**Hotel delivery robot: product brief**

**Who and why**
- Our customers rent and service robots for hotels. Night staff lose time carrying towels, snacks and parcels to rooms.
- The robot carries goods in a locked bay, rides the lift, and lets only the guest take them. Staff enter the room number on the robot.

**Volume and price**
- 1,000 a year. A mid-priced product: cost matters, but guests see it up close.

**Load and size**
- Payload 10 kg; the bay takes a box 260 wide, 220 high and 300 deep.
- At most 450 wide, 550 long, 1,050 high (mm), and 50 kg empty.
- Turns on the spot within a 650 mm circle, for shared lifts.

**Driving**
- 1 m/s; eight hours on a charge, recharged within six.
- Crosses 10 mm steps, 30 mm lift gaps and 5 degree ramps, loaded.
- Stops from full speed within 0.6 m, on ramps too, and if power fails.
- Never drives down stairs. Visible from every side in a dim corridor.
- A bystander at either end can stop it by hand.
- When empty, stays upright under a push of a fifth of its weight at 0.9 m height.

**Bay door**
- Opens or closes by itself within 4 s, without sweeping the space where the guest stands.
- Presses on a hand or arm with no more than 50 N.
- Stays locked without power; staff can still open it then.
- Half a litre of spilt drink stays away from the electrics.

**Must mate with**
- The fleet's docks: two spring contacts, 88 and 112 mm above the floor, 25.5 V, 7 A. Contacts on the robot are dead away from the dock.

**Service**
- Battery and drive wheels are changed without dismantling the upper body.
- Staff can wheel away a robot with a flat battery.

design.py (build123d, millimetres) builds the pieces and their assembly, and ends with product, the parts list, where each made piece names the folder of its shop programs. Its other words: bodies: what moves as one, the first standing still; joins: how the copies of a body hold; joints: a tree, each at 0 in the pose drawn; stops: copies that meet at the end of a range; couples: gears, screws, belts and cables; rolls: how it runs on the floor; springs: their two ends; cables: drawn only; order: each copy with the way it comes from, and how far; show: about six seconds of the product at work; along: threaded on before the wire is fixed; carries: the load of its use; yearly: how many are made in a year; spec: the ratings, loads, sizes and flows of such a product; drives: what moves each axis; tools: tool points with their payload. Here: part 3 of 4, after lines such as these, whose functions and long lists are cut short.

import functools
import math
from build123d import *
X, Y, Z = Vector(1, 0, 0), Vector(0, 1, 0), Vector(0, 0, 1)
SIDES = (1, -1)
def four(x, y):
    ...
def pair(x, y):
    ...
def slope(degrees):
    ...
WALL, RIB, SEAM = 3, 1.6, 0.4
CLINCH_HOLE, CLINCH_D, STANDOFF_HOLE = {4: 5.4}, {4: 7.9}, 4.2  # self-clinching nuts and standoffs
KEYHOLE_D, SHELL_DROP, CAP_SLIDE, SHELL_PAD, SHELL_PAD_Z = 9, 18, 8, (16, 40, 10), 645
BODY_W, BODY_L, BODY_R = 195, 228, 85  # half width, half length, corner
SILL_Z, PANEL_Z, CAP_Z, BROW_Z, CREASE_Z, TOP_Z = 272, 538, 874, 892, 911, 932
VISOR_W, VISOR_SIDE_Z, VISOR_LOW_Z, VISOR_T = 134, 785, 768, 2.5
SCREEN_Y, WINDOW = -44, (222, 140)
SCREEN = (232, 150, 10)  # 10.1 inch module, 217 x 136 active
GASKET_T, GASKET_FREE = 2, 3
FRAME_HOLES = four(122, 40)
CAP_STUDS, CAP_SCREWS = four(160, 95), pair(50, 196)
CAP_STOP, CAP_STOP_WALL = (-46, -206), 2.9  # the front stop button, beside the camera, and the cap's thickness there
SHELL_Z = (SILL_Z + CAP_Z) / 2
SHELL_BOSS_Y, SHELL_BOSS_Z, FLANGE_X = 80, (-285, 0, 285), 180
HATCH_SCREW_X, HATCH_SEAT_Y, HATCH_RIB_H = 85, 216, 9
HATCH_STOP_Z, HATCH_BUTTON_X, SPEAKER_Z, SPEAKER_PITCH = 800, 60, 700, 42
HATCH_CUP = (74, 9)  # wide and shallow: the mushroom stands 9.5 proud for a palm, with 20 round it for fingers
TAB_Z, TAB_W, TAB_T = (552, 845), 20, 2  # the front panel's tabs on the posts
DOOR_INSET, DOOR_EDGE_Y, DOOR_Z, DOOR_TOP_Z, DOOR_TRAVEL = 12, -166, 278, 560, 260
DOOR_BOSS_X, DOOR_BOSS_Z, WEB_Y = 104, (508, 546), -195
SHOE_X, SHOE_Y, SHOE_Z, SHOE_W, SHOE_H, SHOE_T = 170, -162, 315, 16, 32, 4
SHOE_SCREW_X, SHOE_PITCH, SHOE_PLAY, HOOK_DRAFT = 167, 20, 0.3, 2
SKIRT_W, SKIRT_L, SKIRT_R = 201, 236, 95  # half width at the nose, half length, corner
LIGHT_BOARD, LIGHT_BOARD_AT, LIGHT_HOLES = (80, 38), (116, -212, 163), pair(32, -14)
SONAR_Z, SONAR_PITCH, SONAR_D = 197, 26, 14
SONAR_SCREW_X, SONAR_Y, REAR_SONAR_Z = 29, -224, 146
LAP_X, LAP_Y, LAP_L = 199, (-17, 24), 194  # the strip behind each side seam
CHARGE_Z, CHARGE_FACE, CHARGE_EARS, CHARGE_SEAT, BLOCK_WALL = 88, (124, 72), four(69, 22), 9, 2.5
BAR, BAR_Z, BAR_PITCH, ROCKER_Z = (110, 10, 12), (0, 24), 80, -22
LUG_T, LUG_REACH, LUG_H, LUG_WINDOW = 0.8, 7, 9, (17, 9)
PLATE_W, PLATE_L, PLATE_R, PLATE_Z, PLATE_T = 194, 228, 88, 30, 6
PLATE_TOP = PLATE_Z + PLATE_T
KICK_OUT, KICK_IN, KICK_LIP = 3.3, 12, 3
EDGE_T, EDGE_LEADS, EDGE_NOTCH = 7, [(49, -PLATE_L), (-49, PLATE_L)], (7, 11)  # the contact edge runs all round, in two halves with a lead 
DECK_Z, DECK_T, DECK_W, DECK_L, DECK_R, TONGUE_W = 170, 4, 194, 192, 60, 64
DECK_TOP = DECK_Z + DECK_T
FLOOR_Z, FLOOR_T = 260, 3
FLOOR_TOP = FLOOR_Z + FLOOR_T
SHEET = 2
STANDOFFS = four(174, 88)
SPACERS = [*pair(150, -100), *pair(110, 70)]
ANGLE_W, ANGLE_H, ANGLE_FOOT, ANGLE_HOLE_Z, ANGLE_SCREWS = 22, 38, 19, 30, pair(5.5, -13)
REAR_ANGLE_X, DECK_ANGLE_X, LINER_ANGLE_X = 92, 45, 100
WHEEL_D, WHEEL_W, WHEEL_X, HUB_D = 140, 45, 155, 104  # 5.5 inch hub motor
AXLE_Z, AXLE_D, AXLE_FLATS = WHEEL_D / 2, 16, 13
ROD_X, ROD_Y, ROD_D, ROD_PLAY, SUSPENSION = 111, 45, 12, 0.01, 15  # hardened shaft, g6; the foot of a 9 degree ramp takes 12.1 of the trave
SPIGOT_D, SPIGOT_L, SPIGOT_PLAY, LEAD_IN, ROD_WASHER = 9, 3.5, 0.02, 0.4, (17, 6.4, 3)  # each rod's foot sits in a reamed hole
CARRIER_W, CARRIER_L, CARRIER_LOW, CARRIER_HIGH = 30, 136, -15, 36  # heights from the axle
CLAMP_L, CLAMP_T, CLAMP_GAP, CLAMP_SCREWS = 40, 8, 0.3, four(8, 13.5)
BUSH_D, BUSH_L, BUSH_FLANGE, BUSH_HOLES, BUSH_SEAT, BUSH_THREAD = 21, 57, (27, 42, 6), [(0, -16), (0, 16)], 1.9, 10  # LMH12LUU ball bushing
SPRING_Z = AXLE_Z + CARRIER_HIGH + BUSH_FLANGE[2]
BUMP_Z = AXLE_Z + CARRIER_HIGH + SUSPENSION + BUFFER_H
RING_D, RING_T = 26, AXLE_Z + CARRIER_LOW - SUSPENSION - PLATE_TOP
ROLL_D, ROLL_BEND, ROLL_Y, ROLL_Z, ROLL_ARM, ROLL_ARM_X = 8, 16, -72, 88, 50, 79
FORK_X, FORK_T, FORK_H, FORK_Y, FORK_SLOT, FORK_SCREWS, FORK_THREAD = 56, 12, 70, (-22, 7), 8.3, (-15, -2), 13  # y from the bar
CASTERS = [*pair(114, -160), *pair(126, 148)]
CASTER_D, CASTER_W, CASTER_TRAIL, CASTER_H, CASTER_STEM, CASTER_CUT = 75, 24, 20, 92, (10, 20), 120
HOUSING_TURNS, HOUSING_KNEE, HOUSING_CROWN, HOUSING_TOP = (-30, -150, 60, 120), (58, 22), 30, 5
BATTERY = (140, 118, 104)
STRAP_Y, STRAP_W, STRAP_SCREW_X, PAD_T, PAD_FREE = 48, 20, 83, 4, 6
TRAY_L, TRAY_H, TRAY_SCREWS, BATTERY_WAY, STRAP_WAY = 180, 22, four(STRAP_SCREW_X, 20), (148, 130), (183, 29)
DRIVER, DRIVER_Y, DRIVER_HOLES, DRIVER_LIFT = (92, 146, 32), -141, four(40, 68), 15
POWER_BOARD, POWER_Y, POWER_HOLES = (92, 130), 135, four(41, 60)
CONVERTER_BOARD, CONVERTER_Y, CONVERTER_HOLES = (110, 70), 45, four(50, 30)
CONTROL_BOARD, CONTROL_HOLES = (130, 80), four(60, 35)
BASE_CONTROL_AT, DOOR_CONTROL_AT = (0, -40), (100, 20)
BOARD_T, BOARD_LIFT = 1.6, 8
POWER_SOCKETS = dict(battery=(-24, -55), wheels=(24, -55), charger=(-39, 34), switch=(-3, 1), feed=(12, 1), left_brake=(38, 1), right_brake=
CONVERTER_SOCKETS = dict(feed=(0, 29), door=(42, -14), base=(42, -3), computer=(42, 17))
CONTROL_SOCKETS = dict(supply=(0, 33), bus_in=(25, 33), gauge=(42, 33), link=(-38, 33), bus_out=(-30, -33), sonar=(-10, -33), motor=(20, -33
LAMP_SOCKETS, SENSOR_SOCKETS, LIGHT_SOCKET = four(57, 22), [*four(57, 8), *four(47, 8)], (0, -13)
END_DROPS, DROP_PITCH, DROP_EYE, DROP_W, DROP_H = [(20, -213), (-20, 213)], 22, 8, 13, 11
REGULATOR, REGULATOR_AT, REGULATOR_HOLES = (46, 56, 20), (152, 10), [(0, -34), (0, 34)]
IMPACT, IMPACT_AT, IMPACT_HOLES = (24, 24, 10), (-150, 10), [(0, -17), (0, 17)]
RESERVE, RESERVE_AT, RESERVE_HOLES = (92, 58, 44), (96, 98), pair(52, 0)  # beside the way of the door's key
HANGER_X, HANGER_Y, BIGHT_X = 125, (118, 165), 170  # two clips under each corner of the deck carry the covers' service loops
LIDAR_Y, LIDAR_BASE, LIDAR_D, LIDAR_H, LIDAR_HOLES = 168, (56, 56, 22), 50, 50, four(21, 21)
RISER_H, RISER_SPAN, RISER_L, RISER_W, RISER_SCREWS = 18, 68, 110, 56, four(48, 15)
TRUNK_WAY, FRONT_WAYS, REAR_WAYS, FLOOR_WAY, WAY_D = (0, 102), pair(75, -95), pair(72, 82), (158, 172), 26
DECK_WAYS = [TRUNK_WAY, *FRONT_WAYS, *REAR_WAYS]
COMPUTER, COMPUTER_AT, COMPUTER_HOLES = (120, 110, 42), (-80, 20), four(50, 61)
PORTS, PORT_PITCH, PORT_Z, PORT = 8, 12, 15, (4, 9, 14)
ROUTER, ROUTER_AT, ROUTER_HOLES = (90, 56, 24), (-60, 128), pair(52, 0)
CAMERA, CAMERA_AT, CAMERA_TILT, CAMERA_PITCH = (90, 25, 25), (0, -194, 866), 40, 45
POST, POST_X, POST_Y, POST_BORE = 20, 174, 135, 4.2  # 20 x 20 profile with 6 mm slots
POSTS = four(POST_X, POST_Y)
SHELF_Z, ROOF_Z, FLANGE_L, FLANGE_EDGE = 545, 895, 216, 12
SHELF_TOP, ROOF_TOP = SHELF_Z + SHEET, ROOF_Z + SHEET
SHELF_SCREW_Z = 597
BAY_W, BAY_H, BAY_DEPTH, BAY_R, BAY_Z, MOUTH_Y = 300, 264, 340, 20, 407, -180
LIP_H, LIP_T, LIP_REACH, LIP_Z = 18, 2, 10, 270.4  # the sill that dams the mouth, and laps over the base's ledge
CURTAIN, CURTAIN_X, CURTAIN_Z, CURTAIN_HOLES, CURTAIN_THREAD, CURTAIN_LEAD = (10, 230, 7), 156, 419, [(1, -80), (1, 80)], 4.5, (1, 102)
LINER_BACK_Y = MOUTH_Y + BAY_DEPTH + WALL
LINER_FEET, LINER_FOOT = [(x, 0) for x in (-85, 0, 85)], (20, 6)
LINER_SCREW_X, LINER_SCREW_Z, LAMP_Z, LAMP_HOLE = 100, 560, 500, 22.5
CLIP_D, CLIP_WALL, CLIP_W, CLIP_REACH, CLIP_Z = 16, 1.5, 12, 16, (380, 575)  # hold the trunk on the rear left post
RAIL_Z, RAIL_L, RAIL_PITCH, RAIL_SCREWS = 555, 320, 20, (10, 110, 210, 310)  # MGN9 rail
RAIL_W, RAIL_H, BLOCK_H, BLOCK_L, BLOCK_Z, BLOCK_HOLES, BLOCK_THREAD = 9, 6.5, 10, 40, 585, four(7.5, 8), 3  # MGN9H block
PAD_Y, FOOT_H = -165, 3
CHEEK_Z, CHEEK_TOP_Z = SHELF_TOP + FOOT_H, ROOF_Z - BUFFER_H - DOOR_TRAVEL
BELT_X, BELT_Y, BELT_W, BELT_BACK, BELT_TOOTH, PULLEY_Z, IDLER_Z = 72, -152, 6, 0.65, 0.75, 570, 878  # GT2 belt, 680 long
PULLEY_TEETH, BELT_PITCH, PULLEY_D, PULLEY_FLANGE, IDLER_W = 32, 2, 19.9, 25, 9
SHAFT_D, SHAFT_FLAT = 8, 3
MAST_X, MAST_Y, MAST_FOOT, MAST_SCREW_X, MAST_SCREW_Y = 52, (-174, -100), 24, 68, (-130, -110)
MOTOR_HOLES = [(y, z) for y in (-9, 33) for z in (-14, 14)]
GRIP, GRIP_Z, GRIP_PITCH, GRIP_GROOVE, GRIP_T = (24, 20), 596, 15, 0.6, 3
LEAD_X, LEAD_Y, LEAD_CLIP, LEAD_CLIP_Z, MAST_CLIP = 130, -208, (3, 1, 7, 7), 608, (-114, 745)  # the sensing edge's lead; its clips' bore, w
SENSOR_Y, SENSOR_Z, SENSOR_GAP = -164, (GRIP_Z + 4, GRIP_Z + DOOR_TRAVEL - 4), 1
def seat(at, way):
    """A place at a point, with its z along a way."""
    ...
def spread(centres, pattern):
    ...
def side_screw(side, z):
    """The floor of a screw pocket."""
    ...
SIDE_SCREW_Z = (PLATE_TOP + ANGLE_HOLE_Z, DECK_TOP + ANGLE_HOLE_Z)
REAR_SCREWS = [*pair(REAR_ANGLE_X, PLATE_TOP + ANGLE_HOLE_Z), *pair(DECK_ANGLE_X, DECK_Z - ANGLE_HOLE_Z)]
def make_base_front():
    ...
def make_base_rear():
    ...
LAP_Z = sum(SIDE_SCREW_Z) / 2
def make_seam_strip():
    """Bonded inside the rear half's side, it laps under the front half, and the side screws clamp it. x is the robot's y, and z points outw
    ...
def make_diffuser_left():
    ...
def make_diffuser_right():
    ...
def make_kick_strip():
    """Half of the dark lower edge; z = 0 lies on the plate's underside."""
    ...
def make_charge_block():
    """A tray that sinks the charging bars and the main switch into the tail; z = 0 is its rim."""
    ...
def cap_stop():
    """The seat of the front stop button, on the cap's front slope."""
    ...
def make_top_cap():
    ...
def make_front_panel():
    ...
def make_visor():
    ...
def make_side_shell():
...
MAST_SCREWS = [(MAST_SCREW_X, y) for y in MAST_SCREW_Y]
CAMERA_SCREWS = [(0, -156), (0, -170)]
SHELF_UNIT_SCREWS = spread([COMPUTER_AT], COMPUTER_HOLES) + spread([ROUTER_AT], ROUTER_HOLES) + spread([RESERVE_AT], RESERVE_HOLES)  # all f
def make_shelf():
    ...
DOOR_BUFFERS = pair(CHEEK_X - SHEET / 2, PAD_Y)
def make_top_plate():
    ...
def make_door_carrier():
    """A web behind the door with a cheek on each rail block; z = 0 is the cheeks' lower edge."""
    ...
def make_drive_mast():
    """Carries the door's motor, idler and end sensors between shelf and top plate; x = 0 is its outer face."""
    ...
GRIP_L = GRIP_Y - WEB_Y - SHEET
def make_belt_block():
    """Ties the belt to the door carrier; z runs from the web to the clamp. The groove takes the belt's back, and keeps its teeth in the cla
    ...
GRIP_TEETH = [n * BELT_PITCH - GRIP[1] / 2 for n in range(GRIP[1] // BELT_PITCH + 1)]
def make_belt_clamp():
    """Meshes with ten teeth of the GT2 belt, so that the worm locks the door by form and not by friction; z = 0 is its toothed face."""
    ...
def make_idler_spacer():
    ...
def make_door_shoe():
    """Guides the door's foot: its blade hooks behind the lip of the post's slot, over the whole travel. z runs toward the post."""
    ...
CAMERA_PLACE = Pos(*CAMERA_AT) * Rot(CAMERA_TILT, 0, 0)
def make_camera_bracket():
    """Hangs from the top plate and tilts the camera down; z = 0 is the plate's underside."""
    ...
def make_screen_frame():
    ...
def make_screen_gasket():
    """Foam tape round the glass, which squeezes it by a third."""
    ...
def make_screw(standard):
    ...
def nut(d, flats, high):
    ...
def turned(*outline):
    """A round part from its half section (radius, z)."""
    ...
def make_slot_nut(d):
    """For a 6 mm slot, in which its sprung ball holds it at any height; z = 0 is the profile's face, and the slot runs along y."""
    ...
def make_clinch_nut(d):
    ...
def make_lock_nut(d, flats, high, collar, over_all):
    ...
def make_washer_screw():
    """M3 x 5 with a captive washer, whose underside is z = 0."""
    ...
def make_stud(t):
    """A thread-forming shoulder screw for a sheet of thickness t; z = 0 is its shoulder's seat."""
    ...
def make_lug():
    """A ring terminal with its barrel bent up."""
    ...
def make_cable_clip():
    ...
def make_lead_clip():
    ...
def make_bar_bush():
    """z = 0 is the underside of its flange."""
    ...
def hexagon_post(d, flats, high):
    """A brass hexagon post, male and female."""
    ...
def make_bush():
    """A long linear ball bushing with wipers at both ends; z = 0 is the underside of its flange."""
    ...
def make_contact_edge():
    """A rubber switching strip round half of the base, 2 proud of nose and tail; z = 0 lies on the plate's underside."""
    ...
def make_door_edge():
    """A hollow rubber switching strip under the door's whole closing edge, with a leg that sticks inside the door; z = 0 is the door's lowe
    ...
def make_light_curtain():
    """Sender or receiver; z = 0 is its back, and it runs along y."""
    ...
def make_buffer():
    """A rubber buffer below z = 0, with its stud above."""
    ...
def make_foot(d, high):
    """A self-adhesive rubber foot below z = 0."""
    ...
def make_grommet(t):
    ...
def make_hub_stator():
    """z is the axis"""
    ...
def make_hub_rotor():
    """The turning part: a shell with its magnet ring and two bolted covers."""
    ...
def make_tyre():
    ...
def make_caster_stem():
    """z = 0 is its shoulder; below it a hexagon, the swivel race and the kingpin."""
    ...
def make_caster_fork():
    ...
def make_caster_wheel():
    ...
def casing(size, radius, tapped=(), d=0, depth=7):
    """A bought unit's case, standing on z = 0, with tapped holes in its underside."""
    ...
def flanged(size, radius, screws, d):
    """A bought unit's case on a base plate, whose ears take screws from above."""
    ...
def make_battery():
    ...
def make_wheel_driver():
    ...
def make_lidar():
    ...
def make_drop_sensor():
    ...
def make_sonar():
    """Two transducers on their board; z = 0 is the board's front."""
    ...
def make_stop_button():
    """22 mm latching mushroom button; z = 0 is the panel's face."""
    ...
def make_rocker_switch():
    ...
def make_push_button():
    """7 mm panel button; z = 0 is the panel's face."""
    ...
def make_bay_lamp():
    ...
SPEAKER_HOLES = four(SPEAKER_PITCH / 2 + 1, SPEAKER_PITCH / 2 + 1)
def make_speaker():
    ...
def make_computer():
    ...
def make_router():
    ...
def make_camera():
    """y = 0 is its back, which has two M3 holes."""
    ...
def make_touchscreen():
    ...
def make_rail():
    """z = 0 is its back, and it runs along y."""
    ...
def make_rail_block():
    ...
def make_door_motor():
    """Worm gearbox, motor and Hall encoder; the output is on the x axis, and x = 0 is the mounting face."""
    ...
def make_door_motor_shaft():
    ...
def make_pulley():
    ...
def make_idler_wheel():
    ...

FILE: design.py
def make_idler_hub():
    half = IDLER_W / 2 + 0.5
    return turned((2.55, -half), (4.5, -half), (4.5, -2.5), (6.5, -2.5), (6.5, 2.5), (4.5, 2.5), (4.5, half), (2.55, half))


def make_belt():
    with BuildPart() as part:
        with BuildSketch(Plane.YZ):
            SlotCenterToCenter(IDLER_Z - PULLEY_Z, PULLEY_D + 2 * BELT_BACK, rotation=90)
            SlotCenterToCenter(IDLER_Z - PULLEY_Z, PULLEY_D, rotation=90, mode=Mode.SUBTRACT)
            with Locations(*[(0.1 - PULLEY_D / 2, GRIP_Z + z - (PULLEY_Z + IDLER_Z) / 2) for z in GRIP_TEETH]):
                Circle(BELT_TOOTH - 0.15)
        extrude(amount=BELT_W / 2, both=True)
    return part.part


def make_set_screw():
    with BuildPart() as part:
        add(turned((0, -6), (1.25, -6), (2, -5.25), (2, 0), (0, 0)))
        with BuildSketch():
            RegularPolygon(1, 6, major_radius=False)
        extrude(amount=-2.5, mode=Mode.SUBTRACT)
    return part.part


SCREWS = {
    **{f"Screw {size}": f"ISO7380 {size}" for size in ("M3x6", "M4x6", "M4x8", "M5x8", "M6x12", "M6x16")},
    **{f"Screw {size}": f"ISO4762 {size}" for size in ("M3x8", "M4x10", "M5x16", "M5x35")},
    **{f"Tapping screw {size}": f"TAPPING {size}" for size in ("2.9x9.5", "2.9x13", "3.5x9.5", "3.5x13")},
}


# ---------------------------------------------------------------- where each copy lies

PLACES = {}
TURNED = Rot(0, 0, 180)
OVER = Rot(0, 180, 0)
HANDS = ("left", "right")


def lay(piece, *places):
    """Notes further copies of a piece, and gives their names."""
    known = PLACES.setdefault(piece, [])
    known.extend(places)
    return [f"{piece}-{n + 1}" for n in range(len(known) - len(places), len(known))]


def place_of(copy):
    piece, _, number = copy.rpartition("-")
    return PLACES[piece][int(number) - 1]


def level(points, z, way=Z):
    return [seat((x, y, z), way) for x, y in points]


def placed(piece, shape):
    return [place * shape for place in PLACES[piece]]


def facing_rear(y, z):
    return Plane(origin=(0, y, z), x_dir=-X, z_dir=Y).location


def on(place, points, z=0, turn=Rot()):
    return [place * Pos(x, y, z) * turn for x, y in points]


# Base
plate = lay("Bottom plate", Pos(0, 0, PLATE_Z))
standoffs = lay("Standoff", *level(STANDOFFS, PLATE_TOP))
rods = lay("Guide rod", *level(RODS, PLATE_TOP - SPIGOT_L))
plate_washers = lay("Washer M6", *level(RODS, PLATE_Z, -Z))
plate_screws = lay("Screw M6x16", *level(STANDOFFS, PLATE_Z, -Z), *level(RODS, PLATE_Z - ROD_WASHER[2], -Z))
kick = lay("Kick strip", Pos(0, 0, PLATE_Z), Pos(0, 0, PLATE_Z) * TURNED)
kick_screws = lay("Screw M4x8", *level(KICK_RING, PLATE_Z - WALL, -Z))
contact_edges = lay("Contact edge", *PLACES["Kick strip"])
angles = {name: lay("Angle bracket", *places) for name, places in ANGLES.items()}
angle_nuts = {name: lay("Clinch nut M4", *[place * seat((0, -SHEET, ANGLE_HOLE_Z), -Y) for place in places]) for name, places in ANGLES.items()}
angle_screws = {name: lay("Screw M4x8" if name == "floor" else "Screw M4x6", *angle_feet(name)) for name in ANGLES}

housings = lay("Caster housing", *HOUSINGS)
stems, stem_nuts = lay("Caster stem", *[place * Pos(0, 0, CASTER_H - PLATE_TOP) for place in HOUSINGS]), lay("Lock nut M10", *level(CASTERS, CASTER_H + HOUSING_TOP))
forks = lay("Caster fork", *level(CASTERS, CASTER_H))
caster_wheels = lay("Caster wheel", *[seat((x, y + CASTER_TRAIL, CASTER_D / 2), X) for x, y in CASTERS])
housing_screws = lay("Screw M5x8", *HOUSING_FEET)
hoods, hood_screws = lay("Wheel hood", *HOODS), lay("Screw M4x8", *HOOD_FEET)

rings = lay("Stop ring", *level(RODS, PLATE_TOP))
carriers = lay("Wheel carrier", *level(BUMPS, AXLE_Z))
WHEELS = [seat((side * WHEEL_X, 0, AXLE_Z), X * side) for side in SIDES]
stators, rotors, tyres = lay("Hub motor stator", *WHEELS), lay("Hub motor rotor", *WHEELS), lay("Tyre", *WHEELS)
CLAMP_Z = AXLE_Z - AXLE_FLATS / 2 - CLAMP_T
clamps = lay("Axle clamp", *level(BUMPS, CLAMP_Z))
clamp_screws = [lay("Screw M5x16", *level(spread([c], CLAMP_SCREWS), CLAMP_Z, -Z)) for c in BUMPS]
bushes = [lay("Bush", *level(spread([c], BUSHES), AXLE_Z + CARRIER_HIGH)) for c in BUMPS]
bush_screws = [lay("Screw M4x10", *level(spread(spread([c], BUSHES), BUSH_HOLES), AXLE_Z + CARRIER_HIGH + BUSH_SEAT)) for c in BUMPS]
springs = lay("Spring", *level(RODS, SPRING_Z))
roll_bar = lay("Roll bar", Pos(0, ROLL_Y, ROLL_Z))
bar_bushes = lay("Bar bush", *[seat((side * (ROD_X - CARRIER_W / 2), ROLL_Y + ROLL_ARM, ROLL_Z), -X * side) for side in SIDES])
bar_forks = lay("Bar fork", *[seat((x - FORK_T / 2, y, PLATE_TOP), X) for x, y in pair(FORK_X, ROLL_Y)])
fork_screws = lay("Screw M5x16", *level(FORK_FEET, PLATE_Z, -Z))

BATTERY_Z = PLATE_Z
STRAPS = [(0, -STRAP_Y), (0, STRAP_Y)]
tray = lay("Battery tray", Pos(0, 0, BATTERY_Z - SHEET))
battery = lay("Battery", Pos(0, 0, BATTERY_Z))
pads = lay("Battery pad", *level(STRAPS, BATTERY_Z + BATTERY[2] + PAD_T - PAD_FREE))
straps = lay("Battery strap", *level(STRAPS, BATTERY_Z))
strap_nuts = [lay("Clinch nut M4", *level(pair(STRAP_SCREW_X, y), BATTERY_Z + SHEET)) for _, y in STRAPS]
strap_screws = lay("Screw M4x6", *level(STRAP_SCREWS, BATTERY_Z - SHEET, -Z))
tray_screws = lay("Screw M5x8", *level(TRAY_SCREWS, BATTERY_Z - SHEET, -Z))
DRIVER_Z = PLATE_TOP + DRIVER_LIFT
driver_posts = lay("Driver post", *level(spread([(0, DRIVER_Y)], DRIVER_HOLES), PLATE_TOP))
driver = lay("Wheel driver", Pos(0, DRIVER_Y, DRIVER_Z))
driver_screws = lay("Screw M4x8", *level(spread([(0, DRIVER_Y)], DRIVER_HOLES), DRIVER_Z + 3))
POWER_Z, BASE_CONTROL_Z, DOOR_CONTROL_Z = PLATE_TOP + BOARD_LIFT, DECK_TOP + BOARD_LIFT, SHELF_TOP + BOARD_LIFT
power_posts = lay("Board post", *level(spread([(0, POWER_Y)], POWER_HOLES), PLATE_TOP))
power_board = lay("Power board", Pos(0, POWER_Y, POWER_Z))
power_screws = lay("Screw M3x6", *level(spread([(0, POWER_Y)], POWER_HOLES), POWER_Z + BOARD_T))
drops = lay("Drop sensor", *CORNER_DROPS, *level(END_DROPS, PLATE_TOP))
drop_screws = lay("Screw M3x8", *[s for place in PLACES["Drop sensor"] for s in on(place, pair(DROP_PITCH / 2, 0), 2)])

deck = lay("Deck", Pos(0, 0, DECK_Z))
spacers = lay("Spacer", *level(SPACERS, DECK_TOP))
spacer_screws = lay("Screw M6x16", *level(SPACERS, DECK_Z, -Z))
bump_posts = lay("Bump post", *level(BUMPS, BUMP_Z))
bump_screws = lay("Screw M6x12", *level(BUMPS, DECK_TOP))
bump_buffers = lay("Buffer", *level(BUMPS, BUMP_Z))
deck_screws = lay("Screw M6x16", *level(STANDOFFS + RODS, DECK_TOP))
hangers, hanger_screws = lay("Cable clip", *HANGERS), lay("Screw M4x6", *[place * Pos(0, 0, SHEET) for place in HANGERS])
regulator, regulator_screws = lay("Regulator", Pos(*REGULATOR_AT, DECK_TOP)), lay("Screw M4x6", *level(spread([REGULATOR_AT], REGULATOR_HOLES), DECK_TOP + SHEET))
impact_sensor, impact_screws = lay("Impact sensor", Pos(*IMPACT_AT, DECK_TOP)), lay("Screw M3x6", *level(spread([IMPACT_AT], IMPACT_HOLES), DECK_TOP + SHEET))
deck_grommets = lay("Grommet", *level(DECK_WAYS, DECK_Z))
lidar_mount = lay("Lidar mount", Pos(0, -LIDAR_Y, DECK_TOP))
front_lidar, rear_lidar = lay("Lidar", Pos(0, -LIDAR_Y, DECK_TOP + RISER_H)), lay("Lidar", Pos(0, LIDAR_Y, DECK_TOP))
front_lidar_screws = lay("Screw M3x8", *level(spread([(0, -LIDAR_Y)], LIDAR_HOLES), DECK_TOP + RISER_H - SHEET, -Z))
rear_lidar_screws = lay("Screw M3x8", *level(spread([(0, LIDAR_Y)], LIDAR_HOLES), DECK_Z, -Z))
mount_screws = lay("Screw M4x6", *level(spread([(0, -LIDAR_Y)], RISER_SCREWS), DECK_TOP + SHEET))
control_posts = lay("Board post", *level(spread([BASE_CONTROL_AT], CONTROL_HOLES), DECK_TOP))
base_control = lay("Control board", Pos(*BASE_CONTROL_AT, BASE_CONTROL_Z))
base_control_screws = lay("Screw M3x6", *level(spread([BASE_CONTROL_AT], CONTROL_HOLES), BASE_CONTROL_Z + BOARD_T))
converter_posts = lay("Board post", *level(spread([(0, CONVERTER_Y)], CONVERTER_HOLES), DECK_TOP))
converter_board = lay("Converter board", Pos(0, CONVERTER_Y, BASE_CONTROL_Z))
converter_screws = lay("Screw M3x6", *level(spread([(0, CONVERTER_Y)], CONVERTER_HOLES), BASE_CONTROL_Z + BOARD_T))

# Base covers
base_front, base_rear = lay("Base front", Location()), lay("Base rear", TURNED)
diffusers = [lay("Diffuser left", turn) + lay("Diffuser right", turn) for turn in (Location(), TURNED)]
LIGHT_PLACES = [[turn * seat((side * LIGHT_BOARD_AT[0], *LIGHT_BOARD_AT[1:]), -Y) for side in SIDES] for turn in (Location(), TURNED)]
light_boards = [lay("Light board", *places) for places in LIGHT_PLACES]
light_screws = [lay("Tapping screw 2.9x9.5", *[s for place in places for s in on(place, LIGHT_HOLES, 0, OVER)]) for places in LIGHT_PLACES]
STOPS = [cap_stop(), facing_rear(BODY_L - HATCH_CUP[1], HATCH_STOP_Z)]
stop_buttons = lay("Stop button", *STOPS)
stop_nuts = lay("Panel nut", *[place * Pos(0, 0, -t) * OVER for place, t in zip(STOPS, (CAP_STOP_WALL, WALL))])
SONAR_PLACES = [seat((0, SONAR_Y, SONAR_Z), -Y), facing_rear(-SONAR_Y, REAR_SONAR_Z)]
sonars = lay("Sonar", *SONAR_PLACES)
sonar_screws = [lay("Tapping screw 2.9x9.5", *on(place, pair(SONAR_SCREW_X, 0), -BOARD_T, OVER)) for place in SONAR_PLACES]
seam_strips = lay("Seam strip", *[seat((side * LAP_X, 0, LAP_Z), X * side) for side in SIDES])
CHARGE_PLACE, BARS = facing_rear(SKIRT_L, CHARGE_Z), [(0, z) for z in BAR_Z]
charge_block = lay("Charge block", CHARGE_PLACE)
bars = lay("Charge bar", *on(CHARGE_PLACE, BARS, -CHARGE_SEAT))
bar_screws = lay("Screw M4x8", *on(CHARGE_PLACE, spread(BARS, pair(BAR_PITCH / 2, 0)), -CHARGE_SEAT - BLOCK_WALL, OVER))
lugs = lay("Lug", *on(CHARGE_PLACE, BARS, -CHARGE_SEAT, Rot(180, 0, 0)))
lug_screws = lay("Screw M4x6", *on(CHARGE_PLACE, BARS, -CHARGE_SEAT - LUG_T, OVER))
rocker = lay("Main switch", CHARGE_PLACE * Pos(0, ROCKER_Z, -CHARGE_SEAT))
block_screws = lay("Tapping screw 2.9x9.5", *on(CHARGE_PLACE, CHARGE_EARS, -CHARGE_SEAT - BLOCK_WALL, OVER))
side_screws = lay("Screw M4x8", *[side_screw(side, z) for side in SIDES for z in SIDE_SCREW_Z])
rear_screws = lay("Screw M4x8", *[seat((x, SKIRT_L, z), Y) for x, z in REAR_SCREWS])

# Upper frame
floor = lay("Cargo floor", Pos(0, 0, FLOOR_Z))
floor_clinch = lay("Clinch nut M4", *level(plan_of(angle_feet("floor")), FLOOR_Z, -Z), *[seat((x, y, LEVELS[0]), -Y) for x, y in pair(HATCH_SCREW_X, HATCH_SEAT_Y - FLOOR_T)])
floor_grommet = lay("Floor grommet", Pos(*FLOOR_WAY, FLOOR_Z))
floor_screws = lay("Screw M6x16", *level(SPACERS, FLOOR_TOP))
posts = lay("Post", *level(POSTS, FLOOR_TOP))
post_screws = lay("Screw M5x16", *level(POSTS, FLOOR_Z, -Z))
shelf = lay("Shelf", Pos(0, 0, SHELF_Z))
SHELF_SEATS = [seat((x, y, SHELF_SCREW_Z), Y * -math.copysign(1, y)) for x, y in four(POST_X, POST_Y - POST / 2)]
TAB_SEATS = [seat((side * (POST_X + POST / 2), -POST_Y, z), X * side) for z in TAB_Z for side in SIDES]
shelf_nuts, tab_nuts = lay("Slot nut M4", *SHELF_SEATS), lay("Slot nut M4", *TAB_SEATS)
shelf_screws = lay("Screw M4x6", *[place * Pos(0, 0, SHEET) for place in SHELF_SEATS])
tab_screws = lay("Screw M4x6", *[place * Pos(0, 0, TAB_T) for place in TAB_SEATS])
CLIP_SEATS = [seat((POST_X, POST_Y + POST / 2, z), Y) for z in CLIP_Z]
clips, clip_nuts = lay("Cable clip", *CLIP_SEATS), lay("Slot nut M4", *CLIP_SEATS)
clip_screws = lay("Screw M4x6", *[place * Pos(0, 0, SHEET) for place in CLIP_SEATS])
shelf_clinch = lay("Clinch nut M4", *[seat((x, y, LINER_SCREW_Z), Y) for x, y in pair(LINER_SCREW_X, MOUTH_Y + WALL + SHEET)], *level(MAST_SCREWS + SHELF_UNIT_SCREWS, SHELF_Z, -Z),
                   *[seat((x, y, LEVELS[1]), -Y) for x, y in pair(HATCH_SCREW_X, HATCH_SEAT_Y - SHEET)])
door_control_posts = lay("Clinch standoff", *level(spread([DOOR_CONTROL_AT], CONTROL_HOLES), SHELF_Z))
door_control = lay("Control board", Pos(*DOOR_CONTROL_AT, DOOR_CONTROL_Z))
door_control_screws = lay("Screw M3x6", *level(spread([DOOR_CONTROL_AT], CONTROL_HOLES), DOOR_CONTROL_Z + BOARD_T))
computer = lay("Computer", Pos(*COMPUTER_AT, SHELF_TOP))
router = lay("Router", Pos(*ROUTER_AT, SHELF_TOP))
reserve = lay("Reserve battery", Pos(*RESERVE_AT, SHELF_TOP))
shelf_unit_screws = lay("Screw M4x6", *level(SHELF_UNIT_SCREWS, SHELF_TOP + SHEET))
roof = lay("Top plate", Pos(0, 0, ROOF_Z))
roof_screws = lay("Screw M5x16", *level(POSTS, ROOF_TOP))
roof_clinch = lay("Clinch nut M4", *[seat((x, y, LEVELS[2]), -Y) for x, y in pair(HATCH_SCREW_X, HATCH_SEAT_Y - SHEET)])
door_buffers = lay("Buffer", *level(DOOR_BUFFERS, ROOF_Z))
buffer_nuts = lay("Lock nut M6", *level(DOOR_BUFFERS, ROOF_TOP))
door_pads = lay("Door pad", *level(DOOR_BUFFERS, SHELF_TOP, -Z))
camera_bracket, camera = lay("Camera bracket", Pos(0, 0, ROOF_Z)), lay("Depth camera", CAMERA_PLACE)
camera_screws = lay("Screw M3x6", *[CAMERA_PLACE * seat((x, SHEET, 0), Y) for x, _ in pair(CAMERA_PITCH / 2, 0)])
camera_clinch = lay("Clinch nut M4", *level(CAMERA_SCREWS, ROOF_Z - SHEET, -Z))
camera_bracket_screws = lay("Screw M4x6", *level(CAMERA_SCREWS, ROOF_TOP))
liner_feet = lay("Liner foot", *level(LINER_FEET, FLOOR_TOP, -Z))
liner = lay("Bay liner", Pos(0, MOUTH_Y, BAY_Z))
sill = lay("Bay sill", Pos(0, MOUTH_Y, LIP_Z))
CURTAIN_PLACES = [Plane(origin=(side * CURTAIN_X, MOUTH_Y, CURTAIN_Z), x_dir=X * side, z_dir=-Y).location for side in SIDES]
curtains = lay("Light curtain", *CURTAIN_PLACES)
curtain_screws = lay("Screw M3x6", *[s for place in CURTAIN_PLACES for s in on(place, CURTAIN_HOLES, -WALL, OVER)])
lamp = lay("Bay lamp", seat((0, LINER_BACK_Y - WALL, LAMP_Z), -Y))
lamp_nut = lay("Panel nut", seat((0, LINER_BACK_Y, LAMP_Z), Y))
liner_screws = lay("Screw M4x8", *[seat((x, MOUTH_Y, z), -Y) for x, z in pair(LINER_SCREW_X, LINER_SCREW_Z)], *[seat((x, LINER_BACK_Y - WALL, z), -Y) for x, z in pair(LINER_ANGLE_X, FLOOR_TOP + ANGLE_HOLE_Z)])

# Door and its drive
RAIL_PLACES = [Plane(origin=(side * (POST_X - POST / 2), -POST_Y, RAIL_Z), x_dir=-Y * side, z_dir=-X * side).location for side in SIDES]
rails = lay("Rail", *RAIL_PLACES)
rail_nuts = [lay("Slot nut M3", *[place * Pos(0, y) for place in RAIL_PLACES]) for y in RAIL_SCREWS]
rail_screws = lay("Screw M3x8", *[place * Pos(0, y, RAIL_H - 3.5) for place in RAIL_PLACES for y in RAIL_SCREWS[1:]])
foot_screws = lay("Screw M3x8", *[place * Pos(0, RAIL_SCREWS[0], RAIL_H - 3.5) for place in RAIL_PLACES])
BLOCK_PLACES = [place * Pos(0, BLOCK_Z - RAIL_Z) for place in RAIL_PLACES]
blocks = lay("Rail block", *BLOCK_PLACES)
cheek_screws = lay("Washer screw M3x5", *[s for place in BLOCK_PLACES for s in on(place, BLOCK_HOLES, BLOCK_H + SHEET)])
mast = lay("Drive mast", Pos(MAST_X, 0, SHELF_TOP))
mast_clinch = lay("Clinch nut M4", *level(MAST_SCREWS, ROOF_Z - SHEET, -Z))
mast_low_screws, mast_high_screws = lay("Screw M4x6", *level(MAST_SCREWS, SHELF_TOP + SHEET)), lay("Screw M4x6", *level(MAST_SCREWS, ROOF_TOP))
on_belt = lambda x, z: seat((x, BELT_Y, z), X)
door_motor, door_shaft = lay("Door motor", Pos(MAST_X, BELT_Y, PULLEY_Z)), lay("Door motor shaft", on_belt(MAST_X, PULLEY_Z))
motor_screws = lay("Screw M4x8", *on(on_belt(MAST_X + SHEET, PULLEY_Z), MOTOR_HOLES))
pulley = lay("Pulley", on_belt(BELT_X, PULLEY_Z))
set_screw = lay("Set screw", Pos(BELT_X - IDLER_W / 2 - 4, BELT_Y, PULLEY_Z + SHAFT_FLAT + 6))
idler_hub, idler = lay("Idler hub", on_belt(BELT_X, IDLER_Z)), lay("Idler", on_belt(BELT_X, IDLER_Z))
idler_spacer = lay("Idler spacer", on_belt(MAST_X + SHEET, IDLER_Z))
idler_screw = lay("Screw M5x35", on_belt(BELT_X + IDLER_W / 2 + 0.5, IDLER_Z))
idler_washer, idler_nut = lay("Washer M5", on_belt(MAST_X, IDLER_Z) * OVER), lay("Lock nut M5", on_belt(MAST_X - 1, IDLER_Z) * OVER)
belt = lay("Belt", Pos(BELT_X, BELT_Y, (PULLEY_Z + IDLER_Z) / 2))
SENSOR_X = BELT_X - GRIP[0] / 2 - SENSOR_GAP
sensors = lay("End sensor", *[seat((SENSOR_X, SENSOR_Y, z), -X) for z in SENSOR_Z])
sensor_nuts = lay("Sensor nut", *[seat((x, SENSOR_Y, z), way) for z in SENSOR_Z for x, way in ((MAST_X, -X), (MAST_X + SHEET, X))])
door, door_carrier = lay("Door", Pos(0, 0, DOOR_Z)), lay("Door carrier", Pos(0, 0, CHEEK_Z))
door_screws = lay("Tapping screw 3.5x13", *[seat((x, WEB_Y + SHEET, z), Y) for high in DOOR_BOSS_Z for x, z in pair(DOOR_BOSS_X, high)])
GRIP_PLACE = seat((BELT_X, WEB_Y + SHEET, GRIP_Z), Y)
belt_block, belt_clamp = lay("Belt block", GRIP_PLACE), lay("Belt clamp", GRIP_PLACE * Pos(0, 0, GRIP_L))
web_screws = lay("Screw M3x8", *on(GRIP_PLACE, pair(GRIP_PITCH / 2, 0), -SHEET, OVER))
grip_screws = lay("Screw M3x8", *on(GRIP_PLACE, pair(GRIP_PITCH / 2, 0), GRIP_L + GRIP_T))
door_edge = lay("Door edge", Pos(0, 0, DOOR_Z))
LEAD_SEATS = [seat((LEAD_X + LEAD_CLIP[3], WEB_Y + SHEET, LEAD_CLIP_Z), Y), seat((MAST_X + SHEET, *MAST_CLIP), X) * TURNED]
lead_clips, lead_screws = lay("Lead clip", *LEAD_SEATS), lay("Screw M3x6", *[place * Pos(0, 0, SHEET) for place in LEAD_SEATS])
SHOE_PLACES = [Plane(origin=(side * SHOE_X, SHOE_Y, SHOE_Z), x_dir=X * side, z_dir=Y).location for side in SIDES]
shoes = lay("Door shoe", *SHOE_PLACES)
shoe_screws = lay("Tapping screw 2.9x13", *[s for place in SHOE_PLACES for s in on(place, [(SHOE_SCREW_X - SHOE_X, up * SHOE_PITCH / 2) for up in SIDES])])

# Body covers
front_panel, visor = lay("Front panel", Pos(0, 0, PANEL_Z)), lay("Visor", Pos(0, 0, VISOR_LOW_Z))
shells = lay("Side shell", Pos(0, 0, SHELL_Z), Pos(0, 0, SHELL_Z) * OVER)
stud_seats = lambda side, levels: [seat((side * FLANGE_X, y, z), -X * side) for z in levels for y, _ in pair(SHELL_BOSS_Y, 0)]
shell_studs = [lay("Long stud", *stud_seats(side, LEVELS[:1])) + lay("Stud", *stud_seats(side, LEVELS[1:])) for side in SIDES]
shell_pads = lay("Shell pad", *[seat((math.copysign(POST_X + POST / 2, x), y, SHELL_PAD_Z), X * math.copysign(1, x)) for x, y in POSTS])
cap = lay("Top cap", Pos(0, 0, CAP_Z))
GLASS_Z = TOP_Z - WALL - GASKET_T
gasket, screen = lay("Screen gasket", Pos(0, SCREEN_Y, TOP_Z - WALL - GASKET_FREE)), lay("Touchscreen", Pos(0, SCREEN_Y, GLASS_Z - SCREEN[2]))
screen_frame = lay("Screen frame", Pos(0, SCREEN_Y, GLASS_Z - SCREEN[2] - SHEET))
frame_screws = lay("Tapping screw 3.5x9.5", *level(spread([(0, SCREEN_Y)], FRAME_HOLES), GLASS_Z - SCREEN[2] - SHEET, -Z))
cap_studs, cap_screws = lay("Stud", *level(CAP_STUDS, ROOF_TOP, -Z)), lay("Tapping screw 3.5x13", *level(CAP_SCREWS, ROOF_Z, -Z))
hatch = lay("Rear panel", Pos(0, 0, SHELL_Z))
hatch_screws = lay("Screw M4x8", *[seat((x, HATCH_SEAT_Y + WALL, SHELL_Z + z), Y) for x, z in HATCH_SCREWS])
BUTTON_PLACES = on(facing_rear(BODY_L, HATCH_STOP_Z), pair(HATCH_BUTTON_X, 0))
buttons = lay("Push button", *BUTTON_PLACES)
button_nuts = lay("Button nut", *[place * Pos(0, 0, -WALL) * OVER for place in BUTTON_PLACES])
SPEAKER_PLACE = facing_rear(BODY_L - WALL - 7, SPEAKER_Z)
speaker = lay("Speaker", SPEAKER_PLACE)
speaker_screws = lay("Tapping screw 2.9x9.5", *on(SPEAKER_PLACE, SPEAKER_HOLES, -2, OVER))

if __name__ == "__main__":
    assembly = Compound(children=[
        *placed("Base front", make_base_front()),  # Base front
        *placed("Base rear", make_base_rear()),  # Base rear
        *placed("Diffuser left", make_diffuser_left()),  # Diffuser left
        *placed("Diffuser right", make_diffuser_right()),  # Diffuser right
        *placed("Kick strip", make_kick_strip()),  # Kick strip
        *placed("Seam strip", make_seam_strip()),  # Seam strip
        *placed("Charge block", make_charge_block()),  # Charge block
        *placed("Top cap", make_top_cap()),  # Top cap
        *placed("Front panel", make_front_panel()),  # Front panel
        *placed("Visor", make_visor()),  # Visor
        *placed("Side shell", make_side_shell()),  # Side shell
        *placed("Rear panel", make_rear_panel()),  # Rear panel
        *placed("Door", make_door()),  # Door
        *placed("Bay liner", make_bay_liner()),  # Bay liner
        *placed("Bay sill", make_bay_sill()),  # Bay sill
        *placed("Bottom plate", make_bottom_plate()),  # Bottom plate
        *placed("Deck", make_deck()),  # Deck
        *placed("Standoff", make_standoff()),  # Standoff
        *placed("Spacer", make_spacer()),  # Spacer
        *placed("Bump post", make_bump_post()),  # Bump post
        *placed("Guide rod", make_guide_rod()),  # Guide rod
        *placed("Angle bracket", make_angle_bracket()),  # Angle bracket
        *placed("Caster housing", make_caster_housing()),  # Caster housing

        *placed("Wheel hood", make_wheel_hood()),  # Wheel hood
        *placed("Roll bar", make_roll_bar()),  # Roll bar
        *placed("Bar fork", make_bar_fork()),  # Bar fork
        *placed("Lidar mount", make_lidar_mount()),  # Lidar mount
        *placed("Battery strap", make_battery_strap()),  # Battery strap
        *placed("Battery tray", make_battery_tray()),  # Battery tray
        *placed("Battery pad", make_battery_pad()),  # Battery pad
        *placed("Wheel carrier", make_wheel_carrier()),  # Wheel carrier
        *placed("Axle clamp", make_axle_clamp()),  # Axle clamp
        *placed("Spring", make_spring()),  # Spring
        *placed("Charge bar", make_charge_bar()),  # Charge bar
        *placed("Power board", make_power_board()),  # Power board
        *placed("Converter board", make_converter_board()),  # Converter board
        *placed("Control board", make_control_board()),  # Control board
        *placed("Light board", make_light_board()),  # Light board
        *placed("Post", make_post()),  # Post
        *placed("Cargo floor", make_cargo_floor()),  # Cargo floor
        *placed("Shelf", make_shelf()),  # Shelf
        *placed("Top plate", make_top_plate()),  # Top plate
        *placed("Door carrier", make_door_carrier()),  # Door carrier
        *placed("Drive mast", make_drive_mast()),  # Drive mast
        *placed("Belt block", make_belt_block()),  # Belt block
        *placed("Belt clamp", make_belt_clamp()),  # Belt clamp
        *placed("Idler spacer", make_idler_spacer()),  # Idler spacer
        *placed("Door shoe", make_door_shoe()),  # Door shoe
        *placed("Camera bracket", make_camera_bracket()),  # Camera bracket
        *placed("Screen frame", make_screen_frame()),  # Screen frame
        *placed("Screen gasket", make_screen_gasket()),  # Screen gasket
        *placed("Hub motor stator", make_hub_stator()),  # Hub motor stator
        *placed("Hub motor rotor", make_hub_rotor()),  # Hub motor rotor
        *placed("Tyre", make_tyre()),  # Tyre
        *placed("Caster stem", make_caster_stem()),  # Caster stem
        *placed("Caster fork", make_caster_fork()),  # Caster fork
        *placed("Caster wheel", make_caster_wheel()),  # Caster wheel
        *placed("Bush", make_bush()),  # Bush
        *placed("Bar bush", make_bar_bush()),  # Bar bush
        *placed("Stop ring", tube(RING_D, ROD_D - 0.3, RING_T)),  # Stop ring
        *placed("Buffer", make_buffer()),  # Buffer
        *placed("Grommet", make_grommet(DECK_T)),  # Grommet
        *placed("Floor grommet", make_grommet(FLOOR_T)),  # Floor grommet
        *placed("Battery", make_battery()),  # Battery
        *placed("Reserve battery", flanged(RESERVE, 4, RESERVE_HOLES, 4)),  # Reserve battery
        *placed("Regulator", flanged(REGULATOR, 3, REGULATOR_HOLES, 4)),  # Regulator
        *placed("Impact sensor", flanged(IMPACT, 2, IMPACT_HOLES, 3)),  # Impact sensor
        *placed("Wheel driver", make_wheel_driver()),  # Wheel driver
        *placed("Lidar", make_lidar()),  # Lidar
        *placed("Drop sensor", make_drop_sensor()),  # Drop sensor
        *placed("Sonar", make_sonar()),  # Sonar
        *placed("Contact edge", make_contact_edge()),  # Contact edge
        *placed("Door edge", make_door_edge()),  # Door edge
        *placed("Light curtain", make_light_curtain()),  # Light curtain
        *placed("Stop button", make_stop_button()),  # Stop button
        *placed("Panel nut", nut(22, 27, 5)),  # Panel nut
        *placed("Main switch", make_rocker_switch()),  # Main switch
        *placed("Push button", make_push_button()),  # Push button
        *placed("Button nut", nut(7, 10, 2)),  # Button nut
        *placed("Bay lamp", make_bay_lamp()),  # Bay lamp
        *placed("Speaker", make_speaker()),  # Speaker
        *placed("Computer", make_computer()),  # Computer
        *placed("Router", make_router()),  # Router
        *placed("Depth camera", make_camera()),  # Depth camera
        *placed("Touchscreen", make_touchscreen()),  # Touchscreen
        *placed("Rail", make_rail()),  # Rail
        *placed("Rail block", make_rail_block()),  # Rail block
        *placed("Door motor", make_door_motor()),  # Door motor
        *placed("Door motor shaft", make_door_motor_shaft()),  # Door motor shaft
        *placed("Pulley", make_pulley()),  # Pulley
        *placed("Idler", make_idler_wheel()),  # Idler
        *placed("Idler hub", make_idler_hub()),  # Idler hub
        *placed("Belt", make_belt()),  # Belt
        *placed("End sensor", turned((0, 0), (4, 0), (4, 30), (0, 30))),  # End sensor
        *placed("Sensor nut", nut(8, 13, 4)),  # Sensor nut
        *placed("Door pad", make_foot(10, FOOT_H)),  # Door pad
        *placed("Liner foot", make_foot(*LINER_FOOT)),  # Liner foot
        *placed("Set screw", make_set_screw()),  # Set screw
        *placed("Shell pad", casing(SHELL_PAD, 1)),  # Shell pad
        *placed("Board post", hexagon_post(3, 5, BOARD_LIFT)),  # Board post
        *placed("Driver post", hexagon_post(4, 7, DRIVER_LIFT)),  # Driver post
        *placed("Clinch standoff", tube(STANDOFF_HOLE, 3, SHEET + BOARD_LIFT)),  # Clinch standoff
        *placed("Clinch nut M4", make_clinch_nut(4)),  # Clinch nut M4
        *placed("Stud", make_stud(SHEET)),  # Stud
        *placed("Long stud", make_stud(FLOOR_T + 0.1)),  # Long stud
        *placed("Lug", make_lug()),  # Lug
        *placed("Cable clip", make_cable_clip()),  # Cable clip
        *placed("Lead clip", make_lead_clip()),  # Lead clip
        *placed("Washer screw M3x5", make_washer_screw()),  # Washer screw M3x5
        *placed("Slot nut M3", make_slot_nut(3)),  # Slot nut M3
        *placed("Slot nut M4", make_slot_nut(4)),  # Slot nut M4
        *placed("Lock nut M5", make_lock_nut(5, 8, 4.7, 7.5, 6.2)),  # Lock nut M5
        *placed("Lock nut M6", make_lock_nut(6, 10, 5.2, 9.4, 7)),  # Lock nut M6
        *placed("Lock nut M10", make_lock_nut(10, 16, 8.4, 15, 11.4)),  # Lock nut M10
        *placed("Washer M5", tube(10, 5.3, 1)),  # Washer M5
        *placed("Washer M6", tube(*ROD_WASHER)),  # Washer M6
        *placed("Screw M3x6", make_screw(SCREWS["Screw M3x6"])),  # Screw M3x6
        *placed("Screw M3x8", make_screw(SCREWS["Screw M3x8"])),  # Screw M3x8
        *placed("Screw M4x6", make_screw(SCREWS["Screw M4x6"])),  # Screw M4x6
        *placed("Screw M4x8", make_screw(SCREWS["Screw M4x8"])),  # Screw M4x8
        *placed("Screw M4x10", make_screw(SCREWS["Screw M4x10"])),  # Screw M4x10
        *placed("Screw M5x8", make_screw(SCREWS["Screw M5x8"])),  # Screw M5x8
        *placed("Screw M5x16", make_screw(SCREWS["Screw M5x16"])),  # Screw M5x16
        *placed("Screw M5x35", make_screw(SCREWS["Screw M5x35"])),  # Screw M5x35
        *placed("Screw M6x12", make_screw(SCREWS["Screw M6x12"])),  # Screw M6x12
        *placed("Screw M6x16", make_screw(SCREWS["Screw M6x16"])),  # Screw M6x16
        *placed("Tapping screw 2.9x9.5", make_screw(SCREWS["Tapping screw 2.9x9.5"])),  # Tapping screw 2.9x9.5
        *placed("Tapping screw 2.9x13", make_screw(SCREWS["Tapping screw 2.9x13"])),  # Tapping screw 2.9x13
        *placed("Tapping screw 3.5x9.5", make_screw(SCREWS["Tapping screw 3.5x9.5"])),  # Tapping screw 3.5x9.5
        *placed("Tapping screw 3.5x13", make_screw(SCREWS["Tapping screw 3.5x13"])),  # Tapping screw 3.5x13
    ])


# ---------------------------------------------------------------- cables


def bends(d, *corners, body="chassis"):
    """Points and directions along straight runs, whose corners are bent to a little over three diameters."""
    corners = [Vector(*corner) for corner in corners]
    ways = [(b - a).normalized() for a, b in zip(corners, corners[1:])]
    points = [(corners[0], ways[0])]
    for corner, before, after in zip(corners[1:], ways, ways[1:]):
        reach = 3.3 * d * slope(before.get_angle(after) / 2)
        points += [(corner - before * reach, before), (corner + after * reach, after)]
    points.append((corners[-1], ways[-1]))
    return [[body, [round(v, 2) for v in at], [round(v, 4) for v in way]] for at, way in points]


def cable(d, *corners, finish="black rubber"):
    return {"d": d, "finish": finish, "through": bends(d, *corners)}


def plug(board, socket, z, high=7):
    """The two corners of a lead that leaves a board's socket upward, to the height z."""
    x, y, top = (place_of(*board) * Pos(*socket, BOARD_T + high)).position
    return [(x, y, top), (x, y, z)]


def shaft(way, z0, z1, turn=0):
    """An upright run through a grommet; turn places it in the bundle."""
    x, y = way[0] + 5.5 * math.cos(math.radians(turn)), way[1] + 5.5 * math.sin(math.radians(turn))
    return [(x, y, z0), (x, y, z1)]


def trunk(turn, z_base, z_top):
    """Through the floor's grommet, over to the post, and up through its two clips."""
    clipped = (POST_X - CLIP_REACH, POST_Y + POST / 2 + CLIP_WALL + CLIP_D / 2)
    return shaft(FLOOR_WAY, z_base, FLOOR_TOP + 25, turn) + shaft(clipped, CLIP_Z[0] - 25, z_top, turn)


def port(n, out, z):
    """The corners of a lead that comes down from the height z and into a socket of the computer."""
    x, y, level = COMPUTER_AT[0] + COMPUTER[0] / 2 + PORT[0], COMPUTER_AT[1] + (n - (PORTS - 1) / 2) * PORT_PITCH, SHELF_TOP + PORT_Z
    return [(x + out, y, z), (x + out, y, level), (x, y, level)]


def terminal(side, y, z):
    """The corners of a lead that comes down from the height z into the wheel driver."""
    return [(side * 36, DRIVER_Y + y, z), (side * 36, DRIVER_Y + y, DRIVER_Z + DRIVER[2])]


def axle_cable(d, side, y, *corners):
    """Leaves the hollow axle and arches over to the chassis, with slack for the suspension."""
    moving = bends(d, (side * (ROD_X + 5), y, AXLE_Z), (side * ARCH_X, y, AXLE_Z), (side * ARCH_X, y, AXLE_Z + 24), body=f"{HANDS[side < 0]} carrier")
    return {"d": d, "finish": "black rubber", "through": moving + bends(d, *corners)}


def wheel_cable(side):
    return axle_cable(5.5, side, -1.1, (side * ARCH_X, -50, 122), (side * ARCH_X, -64, 122), (side * 48, -80, 122), *terminal(side, 25, 122))


def brake_cable(side):
    socket = power(f"{HANDS[side < 0]}_brake", 136)[::-1]
    return axle_cable(2, side, 2.8, (side * ARCH_X, 50, 136), (side * ARCH_X, 62, 136), (side * 50, 68, 136), (side * 50, 122, 136), *socket)


def bight(side, end, turn):
    """A service loop, through the two clips under a corner of the deck; turn places it in the bundle."""
    out, z = 4.5 * math.cos(math.radians(turn)), DECK_Z - CLIP_WALL - CLIP_D / 2 + 4.5 * math.sin(math.radians(turn))
    near, far = end * (HANGER_Y[0] - out), end * (HANGER_Y[1] + out)
    return [(side * x, y, z) for x, y in ((HANGER_X - 25, near), (BIGHT_X + out, near), (BIGHT_X + out, far), (HANGER_X - 35, far))]


def lamp_cable(n, side, end):
    """From the base's control board, through a service loop, to a light; end is -1 at the front and 1 at the rear."""
    x, y, z = LIGHT_BOARD_AT
    way = (FRONT_WAYS if end < 0 else REAR_WAYS)[side < 0]
    mouth = (side * x, -end * (y - BOARD_T - 2.5), z + LIGHT_SOCKET[1] - 4)
    return cable(4, *plug(base_control, LAMP_SOCKETS[n], 206), *shaft(way, 206, 152, 90 - side * (135 if end < 0 else 90)), *bight(side, end, 270),
                 (side * 68, end * 192, 128), (*mouth[:2], 128), mouth, finish="red rubber")


def corner_drop_cable(n, side, end):
    x, y, z = CORNER_DROPS[n].position
    way = (FRONT_WAYS if end < 0 else REAR_WAYS)[side < 0]
    return cable(4, *plug(base_control, SENSOR_SOCKETS[n], 214), *shaft(way, 214, 120, 90 - side * 45 if end < 0 else 90), (x, y, 120), (x, y, z + DROP_H), finish="grey rubber")


def end_drop_cable(n, way, turn):
    x, y = END_DROPS[n][0], END_DROPS[n][1] + math.copysign(4.5, END_DROPS[n][1])
    return cable(4, *plug(base_control, SENSOR_SOCKETS[4 + n], 222), *shaft(way, 222, 108, turn), (3 * x, 0.85 * y, 108), (x, y, 108), (x, y, PLATE_TOP + DROP_H), finish="grey rubber")


def edge_cable(n, *corners):
    """Both halves of the contact edge lie in series on one input."""
    x, y = EDGE_LEADS[n]
    inside, outside = y - math.copysign(6.5, y), y + math.copysign(KICK_OUT, y)
    return cable(2.5, *plug(base_control, SENSOR_SOCKETS[6], corners[0][2]), *corners, (x, inside, corners[-1][2]), (x, inside, PLATE_Z + 1.5), (x, outside, PLATE_Z + 1.5), finish="grey rubber")


def door_edge_cable():
    """Up the inside of the door and over its carrier, then in a hanging loop to a clip on the mast at half of the travel."""
    (x, y, z), fixed = [(place * Pos(-LEAD_CLIP[3], 0, LEAD_CLIP[0] / 2 + LEAD_CLIP[1])).position for place in LEAD_SEATS]
    moving = bends(2.5, (x, LEAD_Y, DOOR_Z + 3), (x, LEAD_Y, CHEEK_TOP_Z + 6), (x, y, CHEEK_TOP_Z + 6), (x, y, z - 10), body="door")
    return {"d": 2.5, "finish": "grey rubber", "through": moving + bends(2.5, fixed - Z * 10, fixed + Z * 25, *plug(door_control, SENSOR_SOCKETS[6], fixed.Z + 25)[::-1])}


def curtain_cable(n, side, x, z):
    """Back along the liner, and up behind the shelf at x to the height z."""
    start, over = (place_of(curtains[side < 0]) * Pos(CURTAIN_LEAD[0], side * CURTAIN_LEAD[1])).position, SHELF_Z - 7
    return cable(3, start, (start.X, 40, start.Z), (start.X, 90, over), (side * 130, 176, over), (x, 176, over), (x, 176, z), *plug(door_control, SENSOR_SOCKETS[n], z)[::-1], finish="grey rubber")


def power(name, z, high=7):
    return plug(power_board, POWER_SOCKETS[name], z, high)


def converter(name, z, high=7):
    return plug(converter_board, CONVERTER_SOCKETS[name], z, high)


def pole(name, u, v, z):
    """One wire of a two-pole plug on the power board."""
    return plug(power_board, (POWER_SOCKETS[name][0] + u, POWER_SOCKETS[name][1] + v), z, 11)


POLES = ((1, "red rubber"), (-1, "black rubber"))
QUARTERS = [(side, end) for end in (-1, 1) for side in SIDES]
STOP_BODY, ARCH_X = 38, 80
CROSSING_Z = BATTERY_Z + BATTERY[2] + 21  # where leads cross over the battery
STOP_LEAD, REAR_STOP_END = [(STOPS[0] * Pos(0, 0, -STOP_BODY - run)).position for run in (0, 12.5)], BODY_L - HATCH_CUP[1] - STOP_BODY
LUG_END, ROCKER_END, SENSOR_END = SKIRT_L - CHARGE_SEAT - LUG_H, SKIRT_L - CHARGE_SEAT - 17.1, SENSOR_X - 30
CAMERA_PORT = (CAMERA_PLACE * Pos(-36, 0, 0)).position, (CAMERA_PLACE * Pos(-36, 14, 0)).position

# Rails. The battery gives 22.2 V through a 25 A fuse on the power board; its gauge reports charge, current and temperature over CAN.
#   22.2 V, 24 A peak: to the wheel driver, through the 30 A relays K1 and K3 in series. K1 precharges the driver through 22 ohms, and K3 then bridges these.
#     The driver works both hub motors (12 A peak each) and reads their encoders; it switches off when the wheels lag behind their command.
#   22.2 V, 5 A fuse: through the main switch to the converter board and to the regulator, which makes 24 V of any 18 to 25.5.
#   Stop rail, 24 V, 1 A: from the regulator through both stop buttons and the reset button, which K5 latches, to the coils of K1, K2, K3 and K6,
#     and through K6 to both wheel brakes (23.6 V, 0.42 A each), which springs apply.
#     A stop button, the main switch, a fuse or a flat battery therefore cuts all three drives and brakes the wheels with 143 N. The loaded robot
#     stops from 1 m/s in 0.25 m, or in 0.9 m down 9 degrees, and is held there with a factor of 1.7. Releasing a stop button starts nothing before reset is pressed.
#   Reserve, 24 V, 0.8 A: primary cells behind their own fuse and diode. The other button on the hatch frees the brakes from them while it is held,
#     so that the robot is wheeled away with a dead battery or a blown fuse, for three hours in all.
#   Dock, 25.5 V, 7 A: from the bars through a 10 A fuse, the relay K4 and two diodes. K4's coil lives on the dock's voltage, so the bars are dead without it.
#   12 V, 3 A: to the computer, which feeds and reads screen, radio, loudspeaker, depth camera and both lidars.
#   12 V, 3 A: to both control boards, which make their own 5 V and 3.3 V. The door motor's share (1.5 A peak) passes through K2.
#   Base control board: four lights, six drop sensors, the contact edge, the impact sensor, which answers a blow anywhere on the shell, and two sonars,
#     the rear one on the encoder pins of the unused motor socket. Over the link it switches K1, K3, K4 and K6, and reads the stop rail, the dock,
#     and the voltage behind K1 and K3, so that it finds a welded contact before each start. Its watchdog, a contact, a blow or a drop sensor drops them.
#   Door control board: motor with encoder and current sensor, two end sensors, bay lamp, the light curtain across the mouth,
#     and the sensing edge, which reverses the door at a touch of 10 N. The last 40 mm close at 30 mm/s, so it stops in 1 of the edge's 4 mm of give.
#   CAN runs from the computer over both control boards to the wheel driver, with a stub to the battery. Computer and driver end it with 120 ohms each.
# On each board, sockets whose pins differ are of another series or pin count: on the control boards Micro-Fit for the supply, PH for CAN and XH for the rest.
# The leads of the base covers hang in service loops under the deck, so that a cover draws back far enough to be unplugged.
CABLES = [
    *[cable(4.5, *pole("battery", -3.6 * sign, 0, CROSSING_Z), (-3.6 * sign, 11, CROSSING_Z), (-3.6 * sign, 11, BATTERY_Z + BATTERY[2] + 6), finish=colour) for sign, colour in POLES],
    *[cable(4.5, *pole("wheels", 3.6 * sign, 0, CROSSING_Z + 3 * sign), *terminal(1, -25 - 4 * sign, CROSSING_Z + 3 * sign), finish=colour) for sign, colour in POLES],
    *[wheel_cable(side) for side in SIDES],
    *[brake_cable(side) for side in SIDES],
    *[cable(3, *pole("charger", 0, -2.5 * sign, high), (-70, 122, high), *bight(-1, 1, turn), (-LUG_REACH, y, 134), (-LUG_REACH, y, CHARGE_Z + z), (-LUG_REACH, LUG_END, CHARGE_Z + z), finish=colour)
      for (sign, colour), z, y, high, turn in zip(POLES, BAR_Z[::-1], (204, 194), (146, 152), (30, 150))],
    cable(4, *power("switch", 152, 10), *bight(1, 1, 150), (0, 178, 134), (0, 178, CHARGE_Z + ROCKER_Z), (0, ROCKER_END, CHARGE_Z + ROCKER_Z)),
    cable(3, *STOP_LEAD, (CAP_STOP[0], 140, STOP_LEAD[1].Z), (0, 140, STOP_LEAD[1].Z), (0, 140, HATCH_STOP_Z + 5), (0, REAR_STOP_END, HATCH_STOP_Z + 5), finish="yellow rubber"),  # joins the two stop buttons
    cable(4, *power("regulator", 128), *shaft(REAR_WAYS[0], 128, 232, 180), (*REGULATOR_AT, 232), (*REGULATOR_AT, DECK_TOP + REGULATOR[2]), finish="red rubber"),
    cable(4.5, *power("feed", 122, 10), *shaft(TRUNK_WAY, 122, 234, 90), *converter("feed", 234, 10)[::-1]),
    cable(5, *power("link", 98), *shaft(TRUNK_WAY, 98, 222, 180), *plug(base_control, CONTROL_SOCKETS["link"], 222)[::-1], finish="grey rubber"),
    cable(4, (0, -13, BATTERY_Z + BATTERY[2] + 6), (0, -13, CROSSING_Z), (14, 10, CROSSING_Z), (12, 70, CROSSING_Z), *shaft(TRUNK_WAY, CROSSING_Z, 228, 270), (20, 30, 228), *plug(base_control, CONTROL_SOCKETS["gauge"], 228)[::-1], finish="blue rubber"),
    cable(4.5, *converter("base", 210), *plug(base_control, CONTROL_SOCKETS["supply"], 210, 10)[::-1]),
    cable(4, *plug(base_control, CONTROL_SOCKETS["bus_out"], 230), *shaft(FRONT_WAYS[1], 230, 138, 315), *terminal(-1, -25, 138), finish="blue rubber"),
    *[lamp_cable(n, *quarter) for n, quarter in enumerate(QUARTERS)],
    *[corner_drop_cable(n, *quarter) for n, quarter in enumerate(QUARTERS)],
    end_drop_cable(0, FRONT_WAYS[0], 135), end_drop_cable(1, REAR_WAYS[1], 270),
    edge_cable(0, (38, -70, 230), *shaft(FRONT_WAYS[0], 230, 138, 225)), edge_cable(1, (-20, -20, 234), (*REAR_WAYS[1], 234), (*REAR_WAYS[1], 114)),
    cable(3, *plug(base_control, SENSOR_SOCKETS[7], 230), (*IMPACT_AT, 230), (*IMPACT_AT, DECK_TOP + IMPACT[2]), finish="grey rubber"),
